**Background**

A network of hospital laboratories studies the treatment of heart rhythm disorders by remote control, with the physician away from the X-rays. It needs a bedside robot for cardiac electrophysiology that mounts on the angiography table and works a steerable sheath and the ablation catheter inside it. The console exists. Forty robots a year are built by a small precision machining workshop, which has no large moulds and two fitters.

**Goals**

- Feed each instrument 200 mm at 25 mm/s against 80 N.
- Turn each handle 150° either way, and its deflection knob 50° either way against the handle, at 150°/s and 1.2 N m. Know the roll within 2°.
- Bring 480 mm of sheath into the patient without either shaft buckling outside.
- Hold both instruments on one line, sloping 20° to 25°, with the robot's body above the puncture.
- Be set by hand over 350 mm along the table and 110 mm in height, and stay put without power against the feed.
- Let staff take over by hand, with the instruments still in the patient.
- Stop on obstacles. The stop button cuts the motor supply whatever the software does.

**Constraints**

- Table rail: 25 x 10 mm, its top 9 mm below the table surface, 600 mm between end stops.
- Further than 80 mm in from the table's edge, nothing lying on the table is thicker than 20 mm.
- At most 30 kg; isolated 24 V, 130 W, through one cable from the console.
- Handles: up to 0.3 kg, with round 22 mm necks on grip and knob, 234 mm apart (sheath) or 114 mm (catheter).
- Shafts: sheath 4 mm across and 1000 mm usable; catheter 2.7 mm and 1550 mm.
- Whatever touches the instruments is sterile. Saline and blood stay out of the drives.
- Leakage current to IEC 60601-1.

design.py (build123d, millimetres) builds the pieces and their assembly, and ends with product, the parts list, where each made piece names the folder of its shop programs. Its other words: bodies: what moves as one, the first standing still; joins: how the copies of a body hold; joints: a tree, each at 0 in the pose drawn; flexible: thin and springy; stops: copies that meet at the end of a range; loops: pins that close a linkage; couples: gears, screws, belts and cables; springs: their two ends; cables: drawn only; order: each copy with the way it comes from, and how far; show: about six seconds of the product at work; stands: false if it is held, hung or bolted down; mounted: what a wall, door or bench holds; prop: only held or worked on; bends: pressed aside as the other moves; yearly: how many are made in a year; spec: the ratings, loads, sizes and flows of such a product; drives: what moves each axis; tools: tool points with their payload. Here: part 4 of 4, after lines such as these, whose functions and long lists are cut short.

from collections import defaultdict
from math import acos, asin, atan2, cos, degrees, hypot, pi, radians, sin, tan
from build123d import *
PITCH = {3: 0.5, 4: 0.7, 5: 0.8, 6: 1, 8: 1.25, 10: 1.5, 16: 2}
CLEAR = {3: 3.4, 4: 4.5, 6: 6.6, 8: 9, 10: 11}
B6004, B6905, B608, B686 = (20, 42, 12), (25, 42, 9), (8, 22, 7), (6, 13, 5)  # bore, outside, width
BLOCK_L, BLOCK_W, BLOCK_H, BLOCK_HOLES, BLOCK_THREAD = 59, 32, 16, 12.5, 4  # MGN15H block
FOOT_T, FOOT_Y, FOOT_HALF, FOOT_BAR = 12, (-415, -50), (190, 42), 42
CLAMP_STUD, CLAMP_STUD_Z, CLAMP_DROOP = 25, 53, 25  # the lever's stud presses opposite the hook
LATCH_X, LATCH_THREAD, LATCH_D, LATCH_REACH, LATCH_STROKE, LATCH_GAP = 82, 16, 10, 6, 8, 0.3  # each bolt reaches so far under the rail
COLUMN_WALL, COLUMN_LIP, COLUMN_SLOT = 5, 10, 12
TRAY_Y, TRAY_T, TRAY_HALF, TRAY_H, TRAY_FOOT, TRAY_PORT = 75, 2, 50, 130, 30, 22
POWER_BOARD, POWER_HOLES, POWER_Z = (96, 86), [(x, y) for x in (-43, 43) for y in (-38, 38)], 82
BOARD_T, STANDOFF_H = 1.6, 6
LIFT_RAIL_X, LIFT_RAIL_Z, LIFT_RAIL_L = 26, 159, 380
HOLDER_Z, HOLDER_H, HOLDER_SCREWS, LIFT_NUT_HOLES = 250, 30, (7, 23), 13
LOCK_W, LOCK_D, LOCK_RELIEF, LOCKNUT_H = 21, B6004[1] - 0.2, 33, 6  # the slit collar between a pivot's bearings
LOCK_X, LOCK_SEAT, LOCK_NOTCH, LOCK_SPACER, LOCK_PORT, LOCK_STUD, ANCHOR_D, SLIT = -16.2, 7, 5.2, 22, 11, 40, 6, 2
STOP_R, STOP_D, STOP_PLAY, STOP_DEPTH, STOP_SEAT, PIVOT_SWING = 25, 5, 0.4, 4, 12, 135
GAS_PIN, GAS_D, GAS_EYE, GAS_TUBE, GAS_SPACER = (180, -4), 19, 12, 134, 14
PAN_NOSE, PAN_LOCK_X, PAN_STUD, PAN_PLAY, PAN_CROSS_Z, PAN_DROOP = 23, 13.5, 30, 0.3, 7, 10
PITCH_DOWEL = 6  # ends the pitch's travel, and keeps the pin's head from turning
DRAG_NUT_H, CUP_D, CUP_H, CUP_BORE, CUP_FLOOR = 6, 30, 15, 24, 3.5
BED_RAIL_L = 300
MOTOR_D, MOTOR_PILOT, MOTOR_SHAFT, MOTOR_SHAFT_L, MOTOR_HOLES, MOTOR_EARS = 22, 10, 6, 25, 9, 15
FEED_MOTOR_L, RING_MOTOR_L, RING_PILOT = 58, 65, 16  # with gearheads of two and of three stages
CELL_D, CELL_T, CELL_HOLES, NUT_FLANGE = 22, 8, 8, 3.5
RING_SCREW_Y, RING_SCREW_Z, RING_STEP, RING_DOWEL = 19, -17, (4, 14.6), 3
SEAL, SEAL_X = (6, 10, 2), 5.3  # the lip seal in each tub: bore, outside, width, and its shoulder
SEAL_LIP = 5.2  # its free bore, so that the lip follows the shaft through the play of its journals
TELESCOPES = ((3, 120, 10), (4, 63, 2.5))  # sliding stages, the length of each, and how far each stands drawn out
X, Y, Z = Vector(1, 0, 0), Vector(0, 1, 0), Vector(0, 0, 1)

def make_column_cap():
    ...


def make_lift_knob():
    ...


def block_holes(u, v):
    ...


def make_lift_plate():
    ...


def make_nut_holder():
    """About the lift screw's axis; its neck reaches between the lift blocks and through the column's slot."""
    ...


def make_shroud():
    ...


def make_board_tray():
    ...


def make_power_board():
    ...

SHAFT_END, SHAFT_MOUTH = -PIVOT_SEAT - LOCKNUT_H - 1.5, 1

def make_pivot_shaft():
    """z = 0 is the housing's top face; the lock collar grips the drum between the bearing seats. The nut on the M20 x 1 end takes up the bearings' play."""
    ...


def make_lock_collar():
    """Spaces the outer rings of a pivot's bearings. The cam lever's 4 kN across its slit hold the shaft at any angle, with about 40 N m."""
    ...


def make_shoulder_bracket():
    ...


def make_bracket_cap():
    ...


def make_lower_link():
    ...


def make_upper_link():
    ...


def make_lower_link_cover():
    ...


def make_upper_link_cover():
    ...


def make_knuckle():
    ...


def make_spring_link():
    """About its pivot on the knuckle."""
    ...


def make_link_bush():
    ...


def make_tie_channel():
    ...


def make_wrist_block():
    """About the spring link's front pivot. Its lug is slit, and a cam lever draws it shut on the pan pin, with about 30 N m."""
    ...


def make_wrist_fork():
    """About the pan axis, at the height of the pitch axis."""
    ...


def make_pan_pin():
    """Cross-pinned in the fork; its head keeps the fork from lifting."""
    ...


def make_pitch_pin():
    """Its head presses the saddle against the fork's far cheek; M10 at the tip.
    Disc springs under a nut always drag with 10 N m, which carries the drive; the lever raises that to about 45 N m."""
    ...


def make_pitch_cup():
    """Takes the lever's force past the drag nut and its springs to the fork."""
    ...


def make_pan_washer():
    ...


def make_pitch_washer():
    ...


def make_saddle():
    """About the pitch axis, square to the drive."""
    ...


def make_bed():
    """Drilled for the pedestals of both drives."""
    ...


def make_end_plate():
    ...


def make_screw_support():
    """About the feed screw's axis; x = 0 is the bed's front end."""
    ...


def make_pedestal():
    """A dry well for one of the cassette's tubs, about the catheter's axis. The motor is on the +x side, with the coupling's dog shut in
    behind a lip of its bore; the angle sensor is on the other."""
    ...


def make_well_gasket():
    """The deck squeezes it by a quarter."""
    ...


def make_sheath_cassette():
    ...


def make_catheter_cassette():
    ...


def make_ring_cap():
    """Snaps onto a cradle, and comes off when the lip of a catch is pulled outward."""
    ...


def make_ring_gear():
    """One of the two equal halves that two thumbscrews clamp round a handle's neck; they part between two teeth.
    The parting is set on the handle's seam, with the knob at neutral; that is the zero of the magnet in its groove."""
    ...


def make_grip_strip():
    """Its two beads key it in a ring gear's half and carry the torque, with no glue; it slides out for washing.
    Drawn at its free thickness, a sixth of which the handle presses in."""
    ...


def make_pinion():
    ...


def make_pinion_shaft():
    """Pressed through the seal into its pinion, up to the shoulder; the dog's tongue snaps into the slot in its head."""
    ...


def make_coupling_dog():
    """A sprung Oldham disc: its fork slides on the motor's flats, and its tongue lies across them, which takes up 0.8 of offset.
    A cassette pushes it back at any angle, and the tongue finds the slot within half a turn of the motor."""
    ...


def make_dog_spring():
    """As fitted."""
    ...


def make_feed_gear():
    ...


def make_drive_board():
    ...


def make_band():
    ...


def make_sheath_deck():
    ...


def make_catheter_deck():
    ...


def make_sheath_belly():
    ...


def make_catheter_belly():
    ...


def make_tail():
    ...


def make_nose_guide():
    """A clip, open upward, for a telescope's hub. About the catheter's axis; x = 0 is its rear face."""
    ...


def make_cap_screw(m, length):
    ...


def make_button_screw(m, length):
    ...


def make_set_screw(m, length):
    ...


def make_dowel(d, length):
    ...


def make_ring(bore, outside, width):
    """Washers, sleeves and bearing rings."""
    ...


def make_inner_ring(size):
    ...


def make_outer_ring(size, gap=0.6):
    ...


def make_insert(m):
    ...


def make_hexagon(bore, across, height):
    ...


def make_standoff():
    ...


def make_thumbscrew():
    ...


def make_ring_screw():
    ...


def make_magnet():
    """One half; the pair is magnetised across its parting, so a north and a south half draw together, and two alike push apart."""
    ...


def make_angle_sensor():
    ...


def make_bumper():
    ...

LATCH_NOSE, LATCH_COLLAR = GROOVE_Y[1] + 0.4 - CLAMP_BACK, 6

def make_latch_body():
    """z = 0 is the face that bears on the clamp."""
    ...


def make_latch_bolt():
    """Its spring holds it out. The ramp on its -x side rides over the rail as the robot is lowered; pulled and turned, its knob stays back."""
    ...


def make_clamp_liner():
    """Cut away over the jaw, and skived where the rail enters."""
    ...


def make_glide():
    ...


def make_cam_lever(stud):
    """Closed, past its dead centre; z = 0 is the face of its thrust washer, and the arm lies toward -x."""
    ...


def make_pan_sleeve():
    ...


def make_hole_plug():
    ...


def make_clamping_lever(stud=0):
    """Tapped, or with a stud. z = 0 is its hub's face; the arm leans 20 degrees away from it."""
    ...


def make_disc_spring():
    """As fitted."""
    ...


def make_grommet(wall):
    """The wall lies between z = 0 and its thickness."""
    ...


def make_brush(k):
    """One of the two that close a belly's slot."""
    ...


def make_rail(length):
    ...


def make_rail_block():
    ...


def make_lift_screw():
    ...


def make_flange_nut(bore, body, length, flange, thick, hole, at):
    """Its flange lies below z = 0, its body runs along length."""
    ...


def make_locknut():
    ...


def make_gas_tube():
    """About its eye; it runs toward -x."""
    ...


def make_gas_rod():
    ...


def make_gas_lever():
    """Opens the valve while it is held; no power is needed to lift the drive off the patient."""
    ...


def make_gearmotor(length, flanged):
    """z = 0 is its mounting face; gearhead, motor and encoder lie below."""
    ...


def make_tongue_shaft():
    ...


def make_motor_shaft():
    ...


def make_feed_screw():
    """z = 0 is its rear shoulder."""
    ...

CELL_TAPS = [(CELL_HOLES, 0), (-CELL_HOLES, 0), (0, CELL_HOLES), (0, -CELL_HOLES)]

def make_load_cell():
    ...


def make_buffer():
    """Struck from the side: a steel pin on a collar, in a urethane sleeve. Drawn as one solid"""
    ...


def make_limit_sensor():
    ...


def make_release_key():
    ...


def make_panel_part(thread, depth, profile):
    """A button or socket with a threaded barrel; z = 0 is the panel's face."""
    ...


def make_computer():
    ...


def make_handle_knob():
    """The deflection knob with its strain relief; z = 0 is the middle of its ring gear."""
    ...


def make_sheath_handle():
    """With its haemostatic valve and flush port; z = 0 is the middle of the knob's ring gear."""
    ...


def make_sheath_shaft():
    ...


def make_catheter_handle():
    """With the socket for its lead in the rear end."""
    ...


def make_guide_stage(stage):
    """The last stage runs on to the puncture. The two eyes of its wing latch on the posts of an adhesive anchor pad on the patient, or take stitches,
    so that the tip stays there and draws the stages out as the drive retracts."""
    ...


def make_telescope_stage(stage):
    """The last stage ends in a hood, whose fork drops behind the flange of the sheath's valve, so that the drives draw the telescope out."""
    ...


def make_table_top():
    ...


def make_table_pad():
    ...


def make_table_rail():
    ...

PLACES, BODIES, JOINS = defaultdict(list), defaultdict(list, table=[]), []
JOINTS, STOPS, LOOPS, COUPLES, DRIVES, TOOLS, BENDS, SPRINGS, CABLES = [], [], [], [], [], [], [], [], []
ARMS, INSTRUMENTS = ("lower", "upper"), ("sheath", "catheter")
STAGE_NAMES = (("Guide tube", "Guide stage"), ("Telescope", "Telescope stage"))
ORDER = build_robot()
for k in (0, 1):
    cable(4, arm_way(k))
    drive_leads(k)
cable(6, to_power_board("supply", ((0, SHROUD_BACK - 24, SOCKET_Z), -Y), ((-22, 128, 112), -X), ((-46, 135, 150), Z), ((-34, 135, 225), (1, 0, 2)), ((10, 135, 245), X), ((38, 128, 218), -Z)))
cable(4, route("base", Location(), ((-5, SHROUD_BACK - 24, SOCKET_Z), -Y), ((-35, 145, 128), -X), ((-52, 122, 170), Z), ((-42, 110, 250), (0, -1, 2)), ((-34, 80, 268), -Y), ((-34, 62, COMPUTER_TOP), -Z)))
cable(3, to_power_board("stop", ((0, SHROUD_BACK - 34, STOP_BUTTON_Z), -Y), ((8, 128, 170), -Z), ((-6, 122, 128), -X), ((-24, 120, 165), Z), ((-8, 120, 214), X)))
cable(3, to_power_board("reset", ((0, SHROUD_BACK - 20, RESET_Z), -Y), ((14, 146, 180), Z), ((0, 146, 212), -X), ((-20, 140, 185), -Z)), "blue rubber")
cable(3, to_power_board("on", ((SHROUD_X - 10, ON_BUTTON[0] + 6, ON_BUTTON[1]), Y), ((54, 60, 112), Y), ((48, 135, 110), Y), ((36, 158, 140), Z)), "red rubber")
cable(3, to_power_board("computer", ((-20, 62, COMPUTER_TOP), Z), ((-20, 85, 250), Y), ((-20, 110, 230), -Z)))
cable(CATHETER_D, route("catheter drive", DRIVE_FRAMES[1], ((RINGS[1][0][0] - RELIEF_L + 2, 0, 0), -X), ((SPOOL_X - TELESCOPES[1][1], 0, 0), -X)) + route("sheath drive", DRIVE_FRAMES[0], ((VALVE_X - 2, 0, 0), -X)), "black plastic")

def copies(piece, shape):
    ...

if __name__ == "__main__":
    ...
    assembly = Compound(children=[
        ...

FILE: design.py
        *copies("Column cap", make_column_cap()),  # Column cap
        *copies("Lift knob", make_lift_knob()),  # Lift knob
        *copies("Lift plate", make_lift_plate()),  # Lift plate
        *copies("Nut holder", make_nut_holder()),  # Nut holder
        *copies("Shroud", make_shroud()),  # Shroud
        *copies("Board tray", make_board_tray()),  # Board tray
        *copies("Power board", make_power_board()),  # Power board
        *copies("Shoulder bracket", make_shoulder_bracket()),  # Shoulder bracket
        *copies("Bracket cap", make_bracket_cap()),  # Bracket cap
        *copies("Pivot shaft", make_pivot_shaft()),  # Pivot shaft
        *copies("Lock collar", make_lock_collar()),  # Lock collar
        *copies("Lower link", make_lower_link()),  # Lower link
        *copies("Upper link", make_upper_link()),  # Upper link
        *copies("Lower link cover", make_lower_link_cover()),  # Lower link cover
        *copies("Upper link cover", make_upper_link_cover()),  # Upper link cover
        *copies("Knuckle", make_knuckle()),  # Knuckle
        *copies("Spring link", make_spring_link()),  # Spring link
        *copies("Link bush", make_link_bush()),  # Link bush
        *copies("Tie channel", make_tie_channel()),  # Tie channel
        *copies("Wrist block", make_wrist_block()),  # Wrist block
        *copies("Wrist fork", make_wrist_fork()),  # Wrist fork
        *copies("Pan pin", make_pan_pin()),  # Pan pin
        *copies("Pitch pin", make_pitch_pin()),  # Pitch pin
        *copies("Pitch cup", make_pitch_cup()),  # Pitch cup
        *copies("Pan washer", make_pan_washer()),  # Pan washer
        *copies("Pitch washer", make_pitch_washer()),  # Pitch washer
        *copies("Saddle", make_saddle()),  # Saddle
        *copies("Bed", make_bed()),  # Bed
        *copies("End plate", make_end_plate()),  # End plate
        *copies("Screw support", make_screw_support()),  # Screw support
        *copies("Pedestal", make_pedestal()),  # Pedestal
        *copies("Well gasket", make_well_gasket()),  # Well gasket
        *copies("Sheath cassette", make_sheath_cassette()),  # Sheath cassette
        *copies("Catheter cassette", make_catheter_cassette()),  # Catheter cassette
        *copies("Ring cap", make_ring_cap()),  # Ring cap
        *copies("Ring gear", make_ring_gear()),  # Ring gear
        *copies("Grip strip", make_grip_strip()),  # Grip strip
        *copies("Pinion", make_pinion()),  # Pinion
        *copies("Pinion shaft", make_pinion_shaft()),  # Pinion shaft
        *copies("Coupling dog", make_coupling_dog()),  # Coupling dog
        *copies("Dog spring", make_dog_spring()),  # Dog spring
        *copies("Feed gear", make_feed_gear()),  # Feed gear
        *copies("Drive board", make_drive_board()),  # Drive board
        *copies("Band", make_band()),  # Band
        *copies("Sheath deck", make_sheath_deck()),  # Sheath deck
        *copies("Catheter deck", make_catheter_deck()),  # Catheter deck
        *copies("Sheath belly", make_sheath_belly()),  # Sheath belly
        *copies("Catheter belly", make_catheter_belly()),  # Catheter belly
        *copies("Tail", make_tail()),  # Tail
        *copies("Nose guide", make_nose_guide()),  # Nose guide
        *copies("Screw M3x8", make_cap_screw(3, 8)),  # Screw M3x8
        *copies("Screw M3x10", make_cap_screw(3, 10)),  # Screw M3x10
        *copies("Screw M3x12", make_cap_screw(3, 12)),  # Screw M3x12
        *copies("Screw M3x14", make_cap_screw(3, 14)),  # Screw M3x14
        *copies("Screw M3x16", make_cap_screw(3, 16)),  # Screw M3x16
        *copies("Screw M3x40", make_cap_screw(3, 40)),  # Screw M3x40
        *copies("Screw M4x12", make_cap_screw(4, 12)),  # Screw M4x12
        *copies("Screw M4x20", make_cap_screw(4, 20)),  # Screw M4x20
        *copies("Screw M6x16", make_cap_screw(6, 16)),  # Screw M6x16
        *copies("Screw M6x20", make_cap_screw(6, 20)),  # Screw M6x20
        *copies("Screw M6x25", make_cap_screw(6, 25)),  # Screw M6x25
        *copies("Screw M8x30", make_cap_screw(8, 30)),  # Screw M8x30
        *copies("Screw M8x45", make_cap_screw(8, 45)),  # Screw M8x45
        *copies("Button screw M3x6", make_button_screw(3, 6)),  # Button screw M3x6
        *copies("Button screw M3x8", make_button_screw(3, 8)),  # Button screw M3x8
        *copies("Button screw M4x12", make_button_screw(4, 12)),  # Button screw M4x12
        *copies("Set screw M3x5", make_set_screw(3, 5)),  # Set screw M3x5
        *copies("Set screw M4x5", make_set_screw(4, 5)),  # Set screw M4x5
        *copies("Stop dowel", make_dowel(STOP_D, 16)),  # Stop dowel
        *copies("Pan dowel", make_dowel(STOP_D, 16)),  # Pan dowel
        *copies("Pitch dowel", make_dowel(PITCH_DOWEL, 35)),  # Pitch dowel
        *copies("Cross dowel", make_dowel(STOP_D, 30)),  # Cross dowel
        *copies("Anchor dowel", make_dowel(ANCHOR_D, 16)),  # Anchor dowel
        *copies("Ring dowel", make_dowel(RING_DOWEL, 8)),  # Ring dowel
        *copies("Tie dowel", make_dowel(8, 40)),  # Tie dowel
        *copies("Gas dowel", make_dowel(8, 50)),  # Gas dowel
        *copies("Main dowel", make_dowel(10, 50)),  # Main dowel
        *copies("Lift bearing inner ring", make_inner_ring(B608)),  # Lift bearing inner ring

        *copies("Lift bearing outer ring", make_outer_ring(B608)),  # Lift bearing outer ring
        *copies("Pivot bearing inner ring", make_inner_ring(B6004)),  # Pivot bearing inner ring
        *copies("Pivot bearing outer ring", make_outer_ring(B6004)),  # Pivot bearing outer ring
        *copies("Upper pivot bearing inner ring", make_inner_ring(B6905)),  # Upper pivot bearing inner ring
        *copies("Upper pivot bearing outer ring", make_outer_ring(B6905)),  # Upper pivot bearing outer ring
        *copies("Feed bearing inner ring", make_inner_ring(B686)),  # Feed bearing inner ring
        *copies("Feed bearing outer ring", make_outer_ring(B686)),  # Feed bearing outer ring
        *copies("Insert", make_insert(3)),  # Insert
        *copies("Deck insert", make_insert(4)),  # Deck insert
        *copies("Washer M10", make_ring(10.5, 20, 2)),  # Washer M10
        *copies("Standoff", make_standoff()),  # Standoff
        *copies("Thumbscrew", make_thumbscrew()),  # Thumbscrew
        *copies("Ring screw", make_ring_screw()),  # Ring screw
        *copies("Clamp lever", make_clamping_lever(CLAMP_STUD)),  # Clamp lever
        *copies("Rail latch", make_latch_body()),  # Rail latch
        *copies("Latch bolt", make_latch_bolt()),  # Latch bolt
        *copies("Clamp liner", make_clamp_liner()),  # Clamp liner
        *copies("Glide", make_glide()),  # Glide
        *copies("Pivot lever", make_cam_lever(LOCK_STUD)),  # Pivot lever
        *copies("Pan lever", make_cam_lever(PAN_STUD)),  # Pan lever
        *copies("Lock spacer", make_ring(6.2, 10, LOCK_SPACER)),  # Lock spacer
        *copies("Knuckle plug", make_hole_plug()),  # Knuckle plug
        *copies("Pitch lever", make_clamping_lever()),  # Pitch lever
        *copies("Disc spring", make_disc_spring()),  # Disc spring
        *copies("Drag nut", make_hexagon(10, 16, DRAG_NUT_H)),  # Drag nut
        *copies("Column grommet", make_grommet(COLUMN_WALL)),  # Column grommet
        *copies("Tray grommet", make_grommet(TRAY_T)),  # Tray grommet
        *copies("Sheath brush", make_brush(0)),  # Sheath brush
        *copies("Catheter brush", make_brush(1)),  # Catheter brush
        *copies("Pan sleeve", make_pan_sleeve()),  # Pan sleeve
        *copies("Pivot locknut", make_locknut()),  # Pivot locknut
        *copies("Gas spring tube", make_gas_tube()),  # Gas spring tube
        *copies("Gas spring rod", make_gas_rod()),  # Gas spring rod
        *copies("Gas spring lever", make_gas_lever()),  # Gas spring lever
        *copies("Gas spacer", make_ring(8.2, 10, GAS_SPACER)),  # Gas spacer
        *copies("Lift rail", make_rail(LIFT_RAIL_L)),  # Lift rail
        *copies("Lift block", make_rail_block()),  # Lift block
        *copies("Feed rail", make_rail(BED_RAIL_L)),  # Feed rail
        *copies("Feed block", make_rail_block()),  # Feed block
        *copies("Lift screw", make_lift_screw()),  # Lift screw
        *copies("Lift nut", make_flange_nut(12, 17.9, 20, 34, 5, CLEAR[4], LIFT_NUT_HOLES)),  # Lift nut
        *copies("Feed screw", make_feed_screw()),  # Feed screw
        *copies("Feed nut", make_flange_nut(8, 10.2, -15, CELL_D, NUT_FLANGE, CLEAR[3], CELL_HOLES)),  # Feed nut
        *copies("Ring motor", make_gearmotor(RING_MOTOR_L, True)),  # Ring motor
        *copies("Ring motor shaft", make_tongue_shaft()),  # Ring motor shaft
        *copies("Shaft seal", make_ring(SEAL_LIP, *SEAL[1:])),  # Shaft seal
        *copies("Angle sensor", make_angle_sensor()),  # Angle sensor
        *copies("Angle magnet", make_magnet()),  # Angle magnet
        *copies("Feed motor", make_gearmotor(FEED_MOTOR_L, False)),  # Feed motor
        *copies("Feed motor shaft", make_motor_shaft()),  # Feed motor shaft
        *copies("Load cell", make_load_cell()),  # Load cell
        *copies("Buffer", make_buffer()),  # Buffer
        *copies("Limit sensor", make_limit_sensor()),  # Limit sensor
        *copies("Release key", make_release_key()),  # Release key
        *copies("Bumper", make_bumper()),  # Bumper
        *copies("On button", make_panel_part(16, 12, [(9, 0), (9, 2), (7, 3), (0, 3)])),  # On button
        *copies("Reset button", make_panel_part(16, 20, [(9, 0), (9, 3), (6, 3), (6, 2), (0, 2)])),  # Reset button
        *copies("Stop button", make_panel_part(22, 34, [(14, 0), (14, 6), (9, 7), (9, 12), (16, 13), (16, 22, 6), (0, 22)])),  # Stop button
        *copies("Console socket", make_panel_part(22, 24, [(13.5, 0), (13.5, 3), (11, 4), (11, 12), (9, 12), (9, 3), (0, 3)])),  # Console socket
        *copies("Panel nut M16", make_hexagon(16, 19, 3)),  # Panel nut M16
        *copies("Panel nut M22", make_hexagon(22, 26, 3)),  # Panel nut M22
        *copies("Bedside computer", make_computer()),  # Bedside computer
        *copies("Sheath knob", make_handle_knob()),  # Sheath knob
        *copies("Sheath handle", make_sheath_handle()),  # Sheath handle
        *copies("Sheath shaft", make_sheath_shaft()),  # Sheath shaft
        *copies("Catheter knob", make_handle_knob()),  # Catheter knob
        *copies("Catheter handle", make_catheter_handle()),  # Catheter handle
        *copies("Telescope", make_telescope_stage(0)),  # Telescope
        *copies("Telescope stage 1", make_telescope_stage(1)),  # Telescope stage 1
        *copies("Telescope stage 2", make_telescope_stage(2)),  # Telescope stage 2
        *copies("Telescope stage 3", make_telescope_stage(3)),  # Telescope stage 3
        *copies("Telescope stage 4", make_telescope_stage(4)),  # Telescope stage 4
        *copies("Guide tube", make_guide_stage(0)),  # Guide tube
        *copies("Guide stage 1", make_guide_stage(1)),  # Guide stage 1
        *copies("Guide stage 2", make_guide_stage(2)),  # Guide stage 2
        *copies("Guide stage 3", make_guide_stage(3)),  # Guide stage 3
        *copies("Table top", make_table_top()),  # Table top
        *copies("Table pad", make_table_pad()),  # Table pad
        *copies("Table rail", make_table_rail()),  # Table rail
        *copies("Rail stop", make_dowel(6, 20)),  # Rail stop
    ])

ALUMINIUM, SHEET_ALUMINIUM, PROFILE_ALUMINIUM = "aluminium 6061-T6", "aluminium 5052-H32", "aluminium 6063-T6"
STAINLESS, TURNED_STAINLESS = "stainless steel 304", "stainless steel 303"
LIGHT, MID, TAIL, DECK, DARK = "#dcdcd8 paint", "#b4b4b4 paint", "#a2a09c paint", "#5c5e5e paint", "#303436 paint"
STERILE, SEALED = "#4a4c4e plastic", "#4a4c4e paint"
UPPER_BEARING = "ball bearing 6905-2RS, 25 x 42 x 9"
GAS_SPRING = "locking gas spring 19/8, 450 N, with release lever"
LIFT_GUIDE, FEED_GUIDE = "linear guide MGN15H, rail 380", "linear guide MGN15H, rail 300"
LIFT_SCREW, FEED_SCREW = "self-locking lead screw Tr12 x 2 with flange nut, ends machined", "self-locking lead screw Tr8 x 2 with flange nut, ends machined"
RING_MOTOR = "DC gear motor 22 mm with flange, 24 V 10 W, planetary 157:1, 1 N m at 44 rpm, sealed shaft with two flats, with optical encoder"
FEED_MOTOR = "DC gear motor 22 mm, 24 V 12 W, planetary 14:1, 0.09 N m at 750 rpm, long shaft, with encoder"
LATCH = "spring latch M16 with ramped steel bolt 10, stroke 8, 10 to 25 N, with rest position"
BRUSH = "self-adhesive nylon strip brush, 10 wide"
SHEATH, CATHETER = "steerable sheath 8.5 F, 1000 usable", "contact-force ablation catheter 8 F, 1550 usable"
GUIDE, TELESCOPE = "sterile telescopic sheath guide, four stages, 400 to 735 long, with anchor wing", "sterile telescopic catheter guide, five stages, stroke 220, with valve clip"
TABLE = "length of an angiography table's top, with its side rail"


def made(name, material, finish):
    return {"folder": name.lower().replace(" ", "_"), "material": material, "finish": finish}


def thread(male, d, start, way, length, pitch=None):
    return {"male": male, "d": d, "pitch": pitch or PITCH[d], "from": list(start), "to": list(Vector(start) + way * length)}


def bought(name, grams, finish="steel", *threads):
    return {"bought": name, "grams": grams, "finish": finish, **({"threads": list(threads)} if threads else {})}


def prop(name, grams, finish):
    return {**bought(name, grams, finish), "prop": True}


def both(axis, value):
    return {f"{tool} {axis}": value for tool in INSTRUMENTS}


BLOCK_THREADS = [thread(False, 3, (x, y, BLOCK_H), -Z, BLOCK_THREAD) for x, y in block_holes(0, 0)]
MOTOR_THREADS = [thread(False, 3, (x, 0, 0), -Z, 5) for x in (-MOTOR_HOLES, MOTOR_HOLES)]


def drawn_out(k, by):
    """A telescope's stages share what it is drawn out by."""
    count = TELESCOPES[k][0]
    return {f"{STAGE_NAMES[k][1].lower()} {n + 1}": round(by / count, 3) for n in range(count)}


def fed(sheath, catheter):
    """Both insertions, with the guide's tip staying on the patient and the telescope's on the sheath's valve."""
    return {"sheath insertion": sheath, "catheter insertion": catheter, **drawn_out(0, -sheath), **drawn_out(1, sheath - catheter)}


SET_UP = {"base slide": 60, "lift": 70, "upper shoulder": 12, "upper elbow": 25, "upper rise": 14, "upper pan": -10, "upper pitch": 6,
          "lower shoulder": -12, "lower elbow": 15, "lower rise": -6, "lower pan": -8, "lower pitch": 5}
UNCLIPPED = {"upper rise": 4, **drawn_out(1, 4)}  # the telescope's hood is lifted off the sheath's valve before the arms move apart

product = {
    "name": "Cardiac electrophysiology catheter robot",
    "yearly": 40,
    "pieces": {
        "Foot frame": made("Foot frame", SHEET_ALUMINIUM, "white paint"),
        "Base plate": made("Base plate", ALUMINIUM, "white paint"),
        "Rail clamp": made("Rail clamp", ALUMINIUM, "aluminium"),
        "Clamp jaw": made("Clamp jaw", "brass C360", "brass"),
        "Column": made("Column", PROFILE_ALUMINIUM, "white paint"),
        "Column brace": made("Column brace", ALUMINIUM, LIGHT),
        "Column cap": made("Column cap", ALUMINIUM, LIGHT),
        "Lift knob": made("Lift knob", ALUMINIUM, "black paint"),
        "Lift plate": made("Lift plate", ALUMINIUM, MID),
        "Nut holder": made("Nut holder", ALUMINIUM, "aluminium"),
        "Shroud": made("Shroud", "PA12", "white paint"),
        "Board tray": made("Board tray", SHEET_ALUMINIUM, "aluminium"),
        "Power board": made("Power board", "FR4", "green plastic"),
        "Shoulder bracket": made("Shoulder bracket", ALUMINIUM, MID),
        "Bracket cap": made("Bracket cap", "PA12", MID),
        "Pivot shaft": {**made("Pivot shaft", TURNED_STAINLESS, "stainless steel"), "threads": [thread(True, 20, (0, 0, SHAFT_END), Z, LOCKNUT_H + 1.5, 1)]},
        "Lock collar": made("Lock collar", "brass C360", "brass"),
        "Lower link": made("Lower link", ALUMINIUM, LIGHT),
        "Upper link": made("Upper link", ALUMINIUM, LIGHT),
        "Lower link cover": made("Lower link cover", "PA12", MID),
        "Upper link cover": made("Upper link cover", "PA12", MID),
        "Knuckle": made("Knuckle", ALUMINIUM, "white paint"),
        "Spring link": made("Spring link", PROFILE_ALUMINIUM, LIGHT),
        "Link bush": made("Link bush", "acetal (POM)", "black plastic"),
        "Tie channel": made("Tie channel", STAINLESS, DARK),
        "Wrist block": made("Wrist block", ALUMINIUM, DARK),
        "Wrist fork": made("Wrist fork", ALUMINIUM, LIGHT),
        "Pan pin": made("Pan pin", TURNED_STAINLESS, "stainless steel"),
        "Pitch pin": made("Pitch pin", "stainless steel 420", "stainless steel"),
        "Pitch cup": made("Pitch cup", TURNED_STAINLESS, "stainless steel"),
        "Pan washer": made("Pan washer", "phenolic laminate", "brown plastic"),
        "Pitch washer": made("Pitch washer", "phenolic laminate", "brown plastic"),
        "Saddle": made("Saddle", ALUMINIUM, DARK),
        "Bed": made("Bed", ALUMINIUM, "aluminium"),
        "End plate": made("End plate", ALUMINIUM, "aluminium"),
        "Screw support": made("Screw support", ALUMINIUM, "aluminium"),
        "Pedestal": made("Pedestal", ALUMINIUM, "aluminium"),
        "Well gasket": made("Well gasket", "foam", "black rubber"),
        "Sheath cassette": made("Sheath cassette", "PA12", SEALED),
        "Catheter cassette": made("Catheter cassette", "PA12", SEALED),
        "Ring cap": made("Ring cap", "PA12", STERILE),
        "Ring gear": made("Ring gear", ALUMINIUM, "aluminium"),
        "Grip strip": made("Grip strip", "silicone", "black rubber"),
        "Pinion": made("Pinion", TURNED_STAINLESS, "stainless steel"),
        "Pinion shaft": made("Pinion shaft", TURNED_STAINLESS, "stainless steel"),
        "Coupling dog": made("Coupling dog", "phosphor bronze", "bronze"),
        "Dog spring": made("Dog spring", STAINLESS, "stainless steel"),
        "Feed gear": made("Feed gear", "brass C360", "brass"),
        "Drive board": made("Drive board", "FR4", "green plastic"),
        "Band": made("Band", "PA12", "white paint"),
        "Sheath deck": made("Sheath deck", "PA12", DECK),
        "Catheter deck": made("Catheter deck", "PA12", DECK),
        "Sheath belly": made("Sheath belly", "PA12", DARK),
        "Catheter belly": made("Catheter belly", "PA12", DARK),
        "Tail": made("Tail", "PA12", TAIL),
        "Nose guide": made("Nose guide", "PA12", "white plastic"),
        # screws go in with medium threadlocker, but for thumbscrews, knobs and levers; the glides have a nylon patch
        "Screw M3x8": {"bought": "ISO4762 M3x8"},
        "Screw M3x10": {"bought": "ISO4762 M3x10"},
        "Screw M3x12": {"bought": "ISO4762 M3x12"},
        "Screw M3x14": {"bought": "ISO4762 M3x14"},
        "Screw M3x16": {"bought": "ISO4762 M3x16"},
        "Screw M3x40": {"bought": "ISO4762 M3x40"},
        "Screw M4x12": {"bought": "ISO4762 M4x12"},
        "Screw M4x20": {"bought": "ISO4762 M4x20"},
        "Screw M6x16": {"bought": "ISO4762 M6x16"},
        "Screw M6x20": {"bought": "ISO4762 M6x20"},
        "Screw M6x25": {"bought": "ISO4762 M6x25"},
        "Screw M8x30": {"bought": "ISO4762 M8x30"},
        "Screw M8x45": {"bought": "ISO4762 M8x45"},
        "Button screw M3x6": {"bought": "ISO7380 M3x6"},
        "Button screw M3x8": {"bought": "ISO7380 M3x8"},
        "Button screw M4x12": {"bought": "ISO7380 M4x12"},
        "Set screw M3x5": {"bought": "ISO4026 M3x5"},
        "Set screw M4x5": {"bought": "ISO4026 M4x5"},
        "Stop dowel": bought("hardened dowel pin ISO 8734 5 x 16", 2.5),
        "Pan dowel": bought("hardened dowel pin ISO 8734 5 x 16", 2.5),
        "Pitch dowel": bought("hardened dowel pin ISO 8734 6 x 35", 7.8),
        "Cross dowel": bought("hardened dowel pin ISO 8734 5 x 30", 4.6),
        "Anchor dowel": bought("hardened pull dowel ISO 8735 6 x 16", 3.2),
        "Ring dowel": bought("stainless dowel pin ISO 2338 3 m6 x 8", 0.4, "stainless steel"),
        "Tie dowel": {"bought": "ISO2338 8x40"},
        "Gas dowel": bought("hardened dowel pin ISO 8734 8 x 50", 20),
        "Main dowel": {"bought": "ISO2338 10x50"},
        "Lift bearing inner ring": {"bought": "BEARING 608"},
        "Lift bearing outer ring": {"bought": "BEARING 608"},
        "Pivot bearing inner ring": {"bought": "BEARING 6004"},
        "Pivot bearing outer ring": {"bought": "BEARING 6004"},
        "Upper pivot bearing inner ring": bought(UPPER_BEARING, 15),
        "Upper pivot bearing outer ring": bought(UPPER_BEARING, 27),
        "Feed bearing inner ring": {"bought": "BEARING 686"},
        "Feed bearing outer ring": {"bought": "BEARING 686"},
        "Insert": {"bought": "INSERT M3x6"},
        "Deck insert": {"bought": "INSERT M4x6"},
        "Washer M10": {"bought": "ISO7089 M10"},
        "Standoff": bought("hexagon standoff M3 x 6, male and female", 1.3, "brass", thread(True, 3, (0, 0, 0), -Z, 6), thread(False, 3, (0, 0, STANDOFF_H), -Z, 5.5)),
        "Thumbscrew": bought("slim knurled thumbscrew M4 x 10, stainless", 6, "stainless steel", thread(True, 4, (0, 0, 0), -Z, 10)),
        "Ring screw": bought("knurled thumbscrew M3 x 10, stainless", 2.6, "stainless steel", thread(True, 3, (0, 0, 0), -Z, 10)),
        "Clamp lever": bought("adjustable clamping lever 95, zinc, with stud M10 x 25", 180, "black paint", thread(True, 10, (0, 0, 0), -Z, CLAMP_STUD)),
        "Rail latch": bought(LATCH, 42, "stainless steel", thread(True, LATCH_THREAD, (0, 0, 0), -Z, -LATCH_NOSE)),
        "Latch bolt": bought(LATCH, 22, "red plastic"),
        "Clamp liner": {**bought("bronze-backed PTFE slide strip, 0.5 thick", 17, "bronze"), "material": "phosphor bronze"},  # bonded by its bronze back
        "Glide": bought("levelling glide 25 with PTFE face and stud M8 x 12", 12, "white plastic", thread(True, 8, (0, 0, 0), Z, FOOT_T)),
        "Pivot lever": bought("cam clamping lever 70, 4 kN, with stud M6 x 40", 46, LIGHT, thread(True, 6, (0, 0, 0), -Z, LOCK_STUD)),
        "Pan lever": bought("cam clamping lever 70, 4 kN, with stud M6 x 30", 44, LIGHT, thread(True, 6, (0, 0, 0), -Z, PAN_STUD)),
        "Lock spacer": bought("steel spacer sleeve 6.2 x 10 x 22", 8.3),
        "Knuckle plug": {**bought("rubber blanking plug for a 10 hole", 0.8, "black rubber"), "material": "rubber"},
        "Pitch lever": bought("adjustable clamping lever 95 with thrust bearing, zinc, tapped M10", 165, LIGHT, thread(False, 10, (0, 0, 0), Z, 18)),
        "Disc spring": bought("disc spring DIN 2093 A22.5, 22.5 x 11.2 x 1.25", 2.9, "blackened steel"),
        "Drag nut": bought("thin self-locking nut M10, all metal", 7, "steel", thread(False, 10, (0, 0, 0), Z, DRAG_NUT_H)),
        "Column grommet": {**bought("rubber grommet for a 22 hole in a 5 wall", 2, "black rubber"), "material": "rubber"},
        "Tray grommet": {**bought("rubber grommet for a 22 hole in a 2 wall", 1.6, "black rubber"), "material": "rubber"},
        "Sheath brush": {**bought(BRUSH, 2, "black plastic"), "flexible": True},
        "Catheter brush": {**bought(BRUSH, 2, "black plastic"), "flexible": True},
        "Pan sleeve": bought("wrapped bronze bush 16 x 18 x 15", 6.6, "bronze"),
        "Pivot locknut": bought("self-locking shaft nut M20 x 1", 19, "steel", thread(False, 20, (0, 0, 0), -Z, LOCKNUT_H, 1)),
        "Gas spring tube": bought(GAS_SPRING, 125, "black paint"),
        "Gas spring rod": bought(GAS_SPRING, 50, "chrome"),
        "Gas spring lever": bought(GAS_SPRING, 6, "black plastic"),
        "Gas spacer": bought("spacer sleeve 8.2 x 10 x 14", 2.8),
        "Lift rail": bought(LIFT_GUIDE, 400),
        "Lift block": bought(LIFT_GUIDE, 92, "steel", *BLOCK_THREADS),
        "Feed rail": bought(FEED_GUIDE, 318),
        "Feed block": bought(FEED_GUIDE, 92, "steel", *BLOCK_THREADS),
        "Lift screw": bought(LIFT_SCREW, 350),
        "Lift nut": bought(LIFT_SCREW, 58, "bronze"),
        "Feed screw": bought(FEED_SCREW, 104),
        "Feed nut": bought(FEED_SCREW, 12, "bronze"),
        "Ring motor": bought(RING_MOTOR, 140),
        "Ring motor shaft": bought(RING_MOTOR, 4),
        "Shaft seal": {**bought("shaft lip seal 6 x 10 x 2, NBR, lip 5.2 when free", 0.2, "black rubber"), "material": "rubber NBR"},
        "Angle sensor": bought("potted off-axis absolute magnetic angle sensor 16 x 5, from 2 mT, 12 bit, 3.3 V 10 mA", 2, "black plastic"),
        "Angle magnet": bought("half of a split two-pole ring magnet 32 x 23 x 7, Sm2Co17, parylene coated, to 250 C", 11, "chrome"),
        "Feed motor": bought(FEED_MOTOR, 125, "steel", *MOTOR_THREADS),
        "Feed motor shaft": bought(FEED_MOTOR, 7),
        "Load cell": bought("ring load cell 200 N, 22 x 9 x 8", 16, "stainless steel", *[thread(False, 3, (x, y, 0), Z, CELL_T) for x, y in CELL_TAPS]),
        "Buffer": bought("stop pin 8 x 12 with urethane sleeve, steel core 4 and collar, stud M3", 2, "black rubber", thread(True, 3, (0, 0, 0), -Z, 6)),
        "Limit sensor": bought("flat inductive limit sensor 24 V 10 mA, PNP, normally closed, range 2 on any metal", 4, "black plastic"),
        "Release key": bought("self-adhesive membrane key 24 V 50 mA", 1, "white plastic"),
        "Bumper": {**bought("self-adhesive safety bumper 36 x 24 x 8, normally closed, opens at 5 N and 1 mm, 24 V 10 mA", 8, "white rubber"), "material": "rubber"},
        "On button": bought("flat piezo button 16 mm, latching, 24 V 0.2 A, with side lead", 10, "black plastic", thread(True, 16, (0, 0, 0), -Z, 10, 1)),
        "Reset button": bought("push button 16 mm, momentary, 24 V 1 A", 12, "blue plastic", thread(True, 16, (0, 0, 0), -Z, 10, 1)),
        "Stop button": bought("emergency stop button 22 mm, two NC contacts, 24 V 2 A", 40, "red plastic", thread(True, 22, (0, 0, 0), -Z, 10, 1)),
        "Console socket": bought("keyed hybrid panel socket 22 mm: 24 V 8 A, Ethernet, stop loop", 38, "chrome", thread(True, 22, (0, 0, 0), -Z, 10, 1)),
        "Panel nut M16": bought("panel nut M16 x 1", 3, "brass", thread(False, 16, (0, 0, 0), Z, 3, 1)),
        "Panel nut M22": bought("panel nut M22 x 1", 5, "brass", thread(False, 22, (0, 0, 0), Z, 3, 1)),
        "Bedside computer": bought("fanless embedded computer 24 V 6 W, Ethernet and CAN", 260, "black paint", *[thread(False, 3, (x, y, 0), -Z, 6) for x, y in POWER_HOLES]),
        "Sheath knob": bought(SHEATH, 15, "#55554c plastic"),
        "Sheath handle": bought(SHEATH, 110, "#8a8a7c plastic"),
        "Sheath shaft": {**bought(SHEATH, 4, "grey plastic"), "flexible": True},
        "Catheter knob": bought(CATHETER, 15, "#3a3c3e plastic"),
        "Catheter handle": bought(CATHETER, 95, "#232527 plastic"),
        "Telescope": bought(TELESCOPE, 4, "stainless steel"),
        **{f"Telescope stage {n}": bought(TELESCOPE, 2, "stainless steel") for n in range(1, TELESCOPES[1][0] + 1)},
        "Guide tube": bought(GUIDE, 7, "stainless steel"),
        **{f"Guide stage {n}": bought(GUIDE, grams, "stainless steel") for n, grams in enumerate((5, 4, 12), 1)},
        "Table top": prop(TABLE, 12000, "white paint"),
        "Table pad": prop(TABLE, 1500, "#1c2830 plastic"),
        "Table rail": prop(TABLE, 1300, "stainless steel"),
        "Rail stop": {"bought": "ISO2338 6x20", "prop": True},  # the table rail's own end stops
    },
    "bodies": BODIES,
    "joins": JOINS,
    "joints": JOINTS,
    "stops": STOPS,
    "loops": LOOPS,
    "couples": COUPLES,
    "bends": BENDS,
    "springs": SPRINGS,
    "drives": DRIVES,
    "tools": TOOLS,
    "cables": CABLES,
    "order": ORDER,  # cables are no steps: each is threaded, and its plug crimped on, before the cover over it goes on for good
    "show": [
        {"move": UNCLIPPED, "seconds": 0.3},
        {"move": SET_UP, "seconds": 1.1},
        {"move": {**dict.fromkeys(SET_UP, 0), **UNCLIPPED}, "seconds": 1.1},
        {"move": dict.fromkeys(UNCLIPPED, 0), "seconds": 0.3},
        {"move": fed(-115, -115), "seconds": 0.9},
        {"move": {**fed(25, -115), "sheath roll": 120, "sheath deflection": 170}, "seconds": 1.1},
        {"move": {**fed(25, 25), "catheter roll": -180, "catheter deflection": -240}, "seconds": 1.1},
        {"move": {**fed(0, 0), **both("roll", 0), **both("deflection", 0)}, "seconds": 0.9},
    ],
    "stands": False,
    "mounted": ["Table top-1"],
    "spec": {"grams": 26000, "volts": 24, "watts": 130},
}
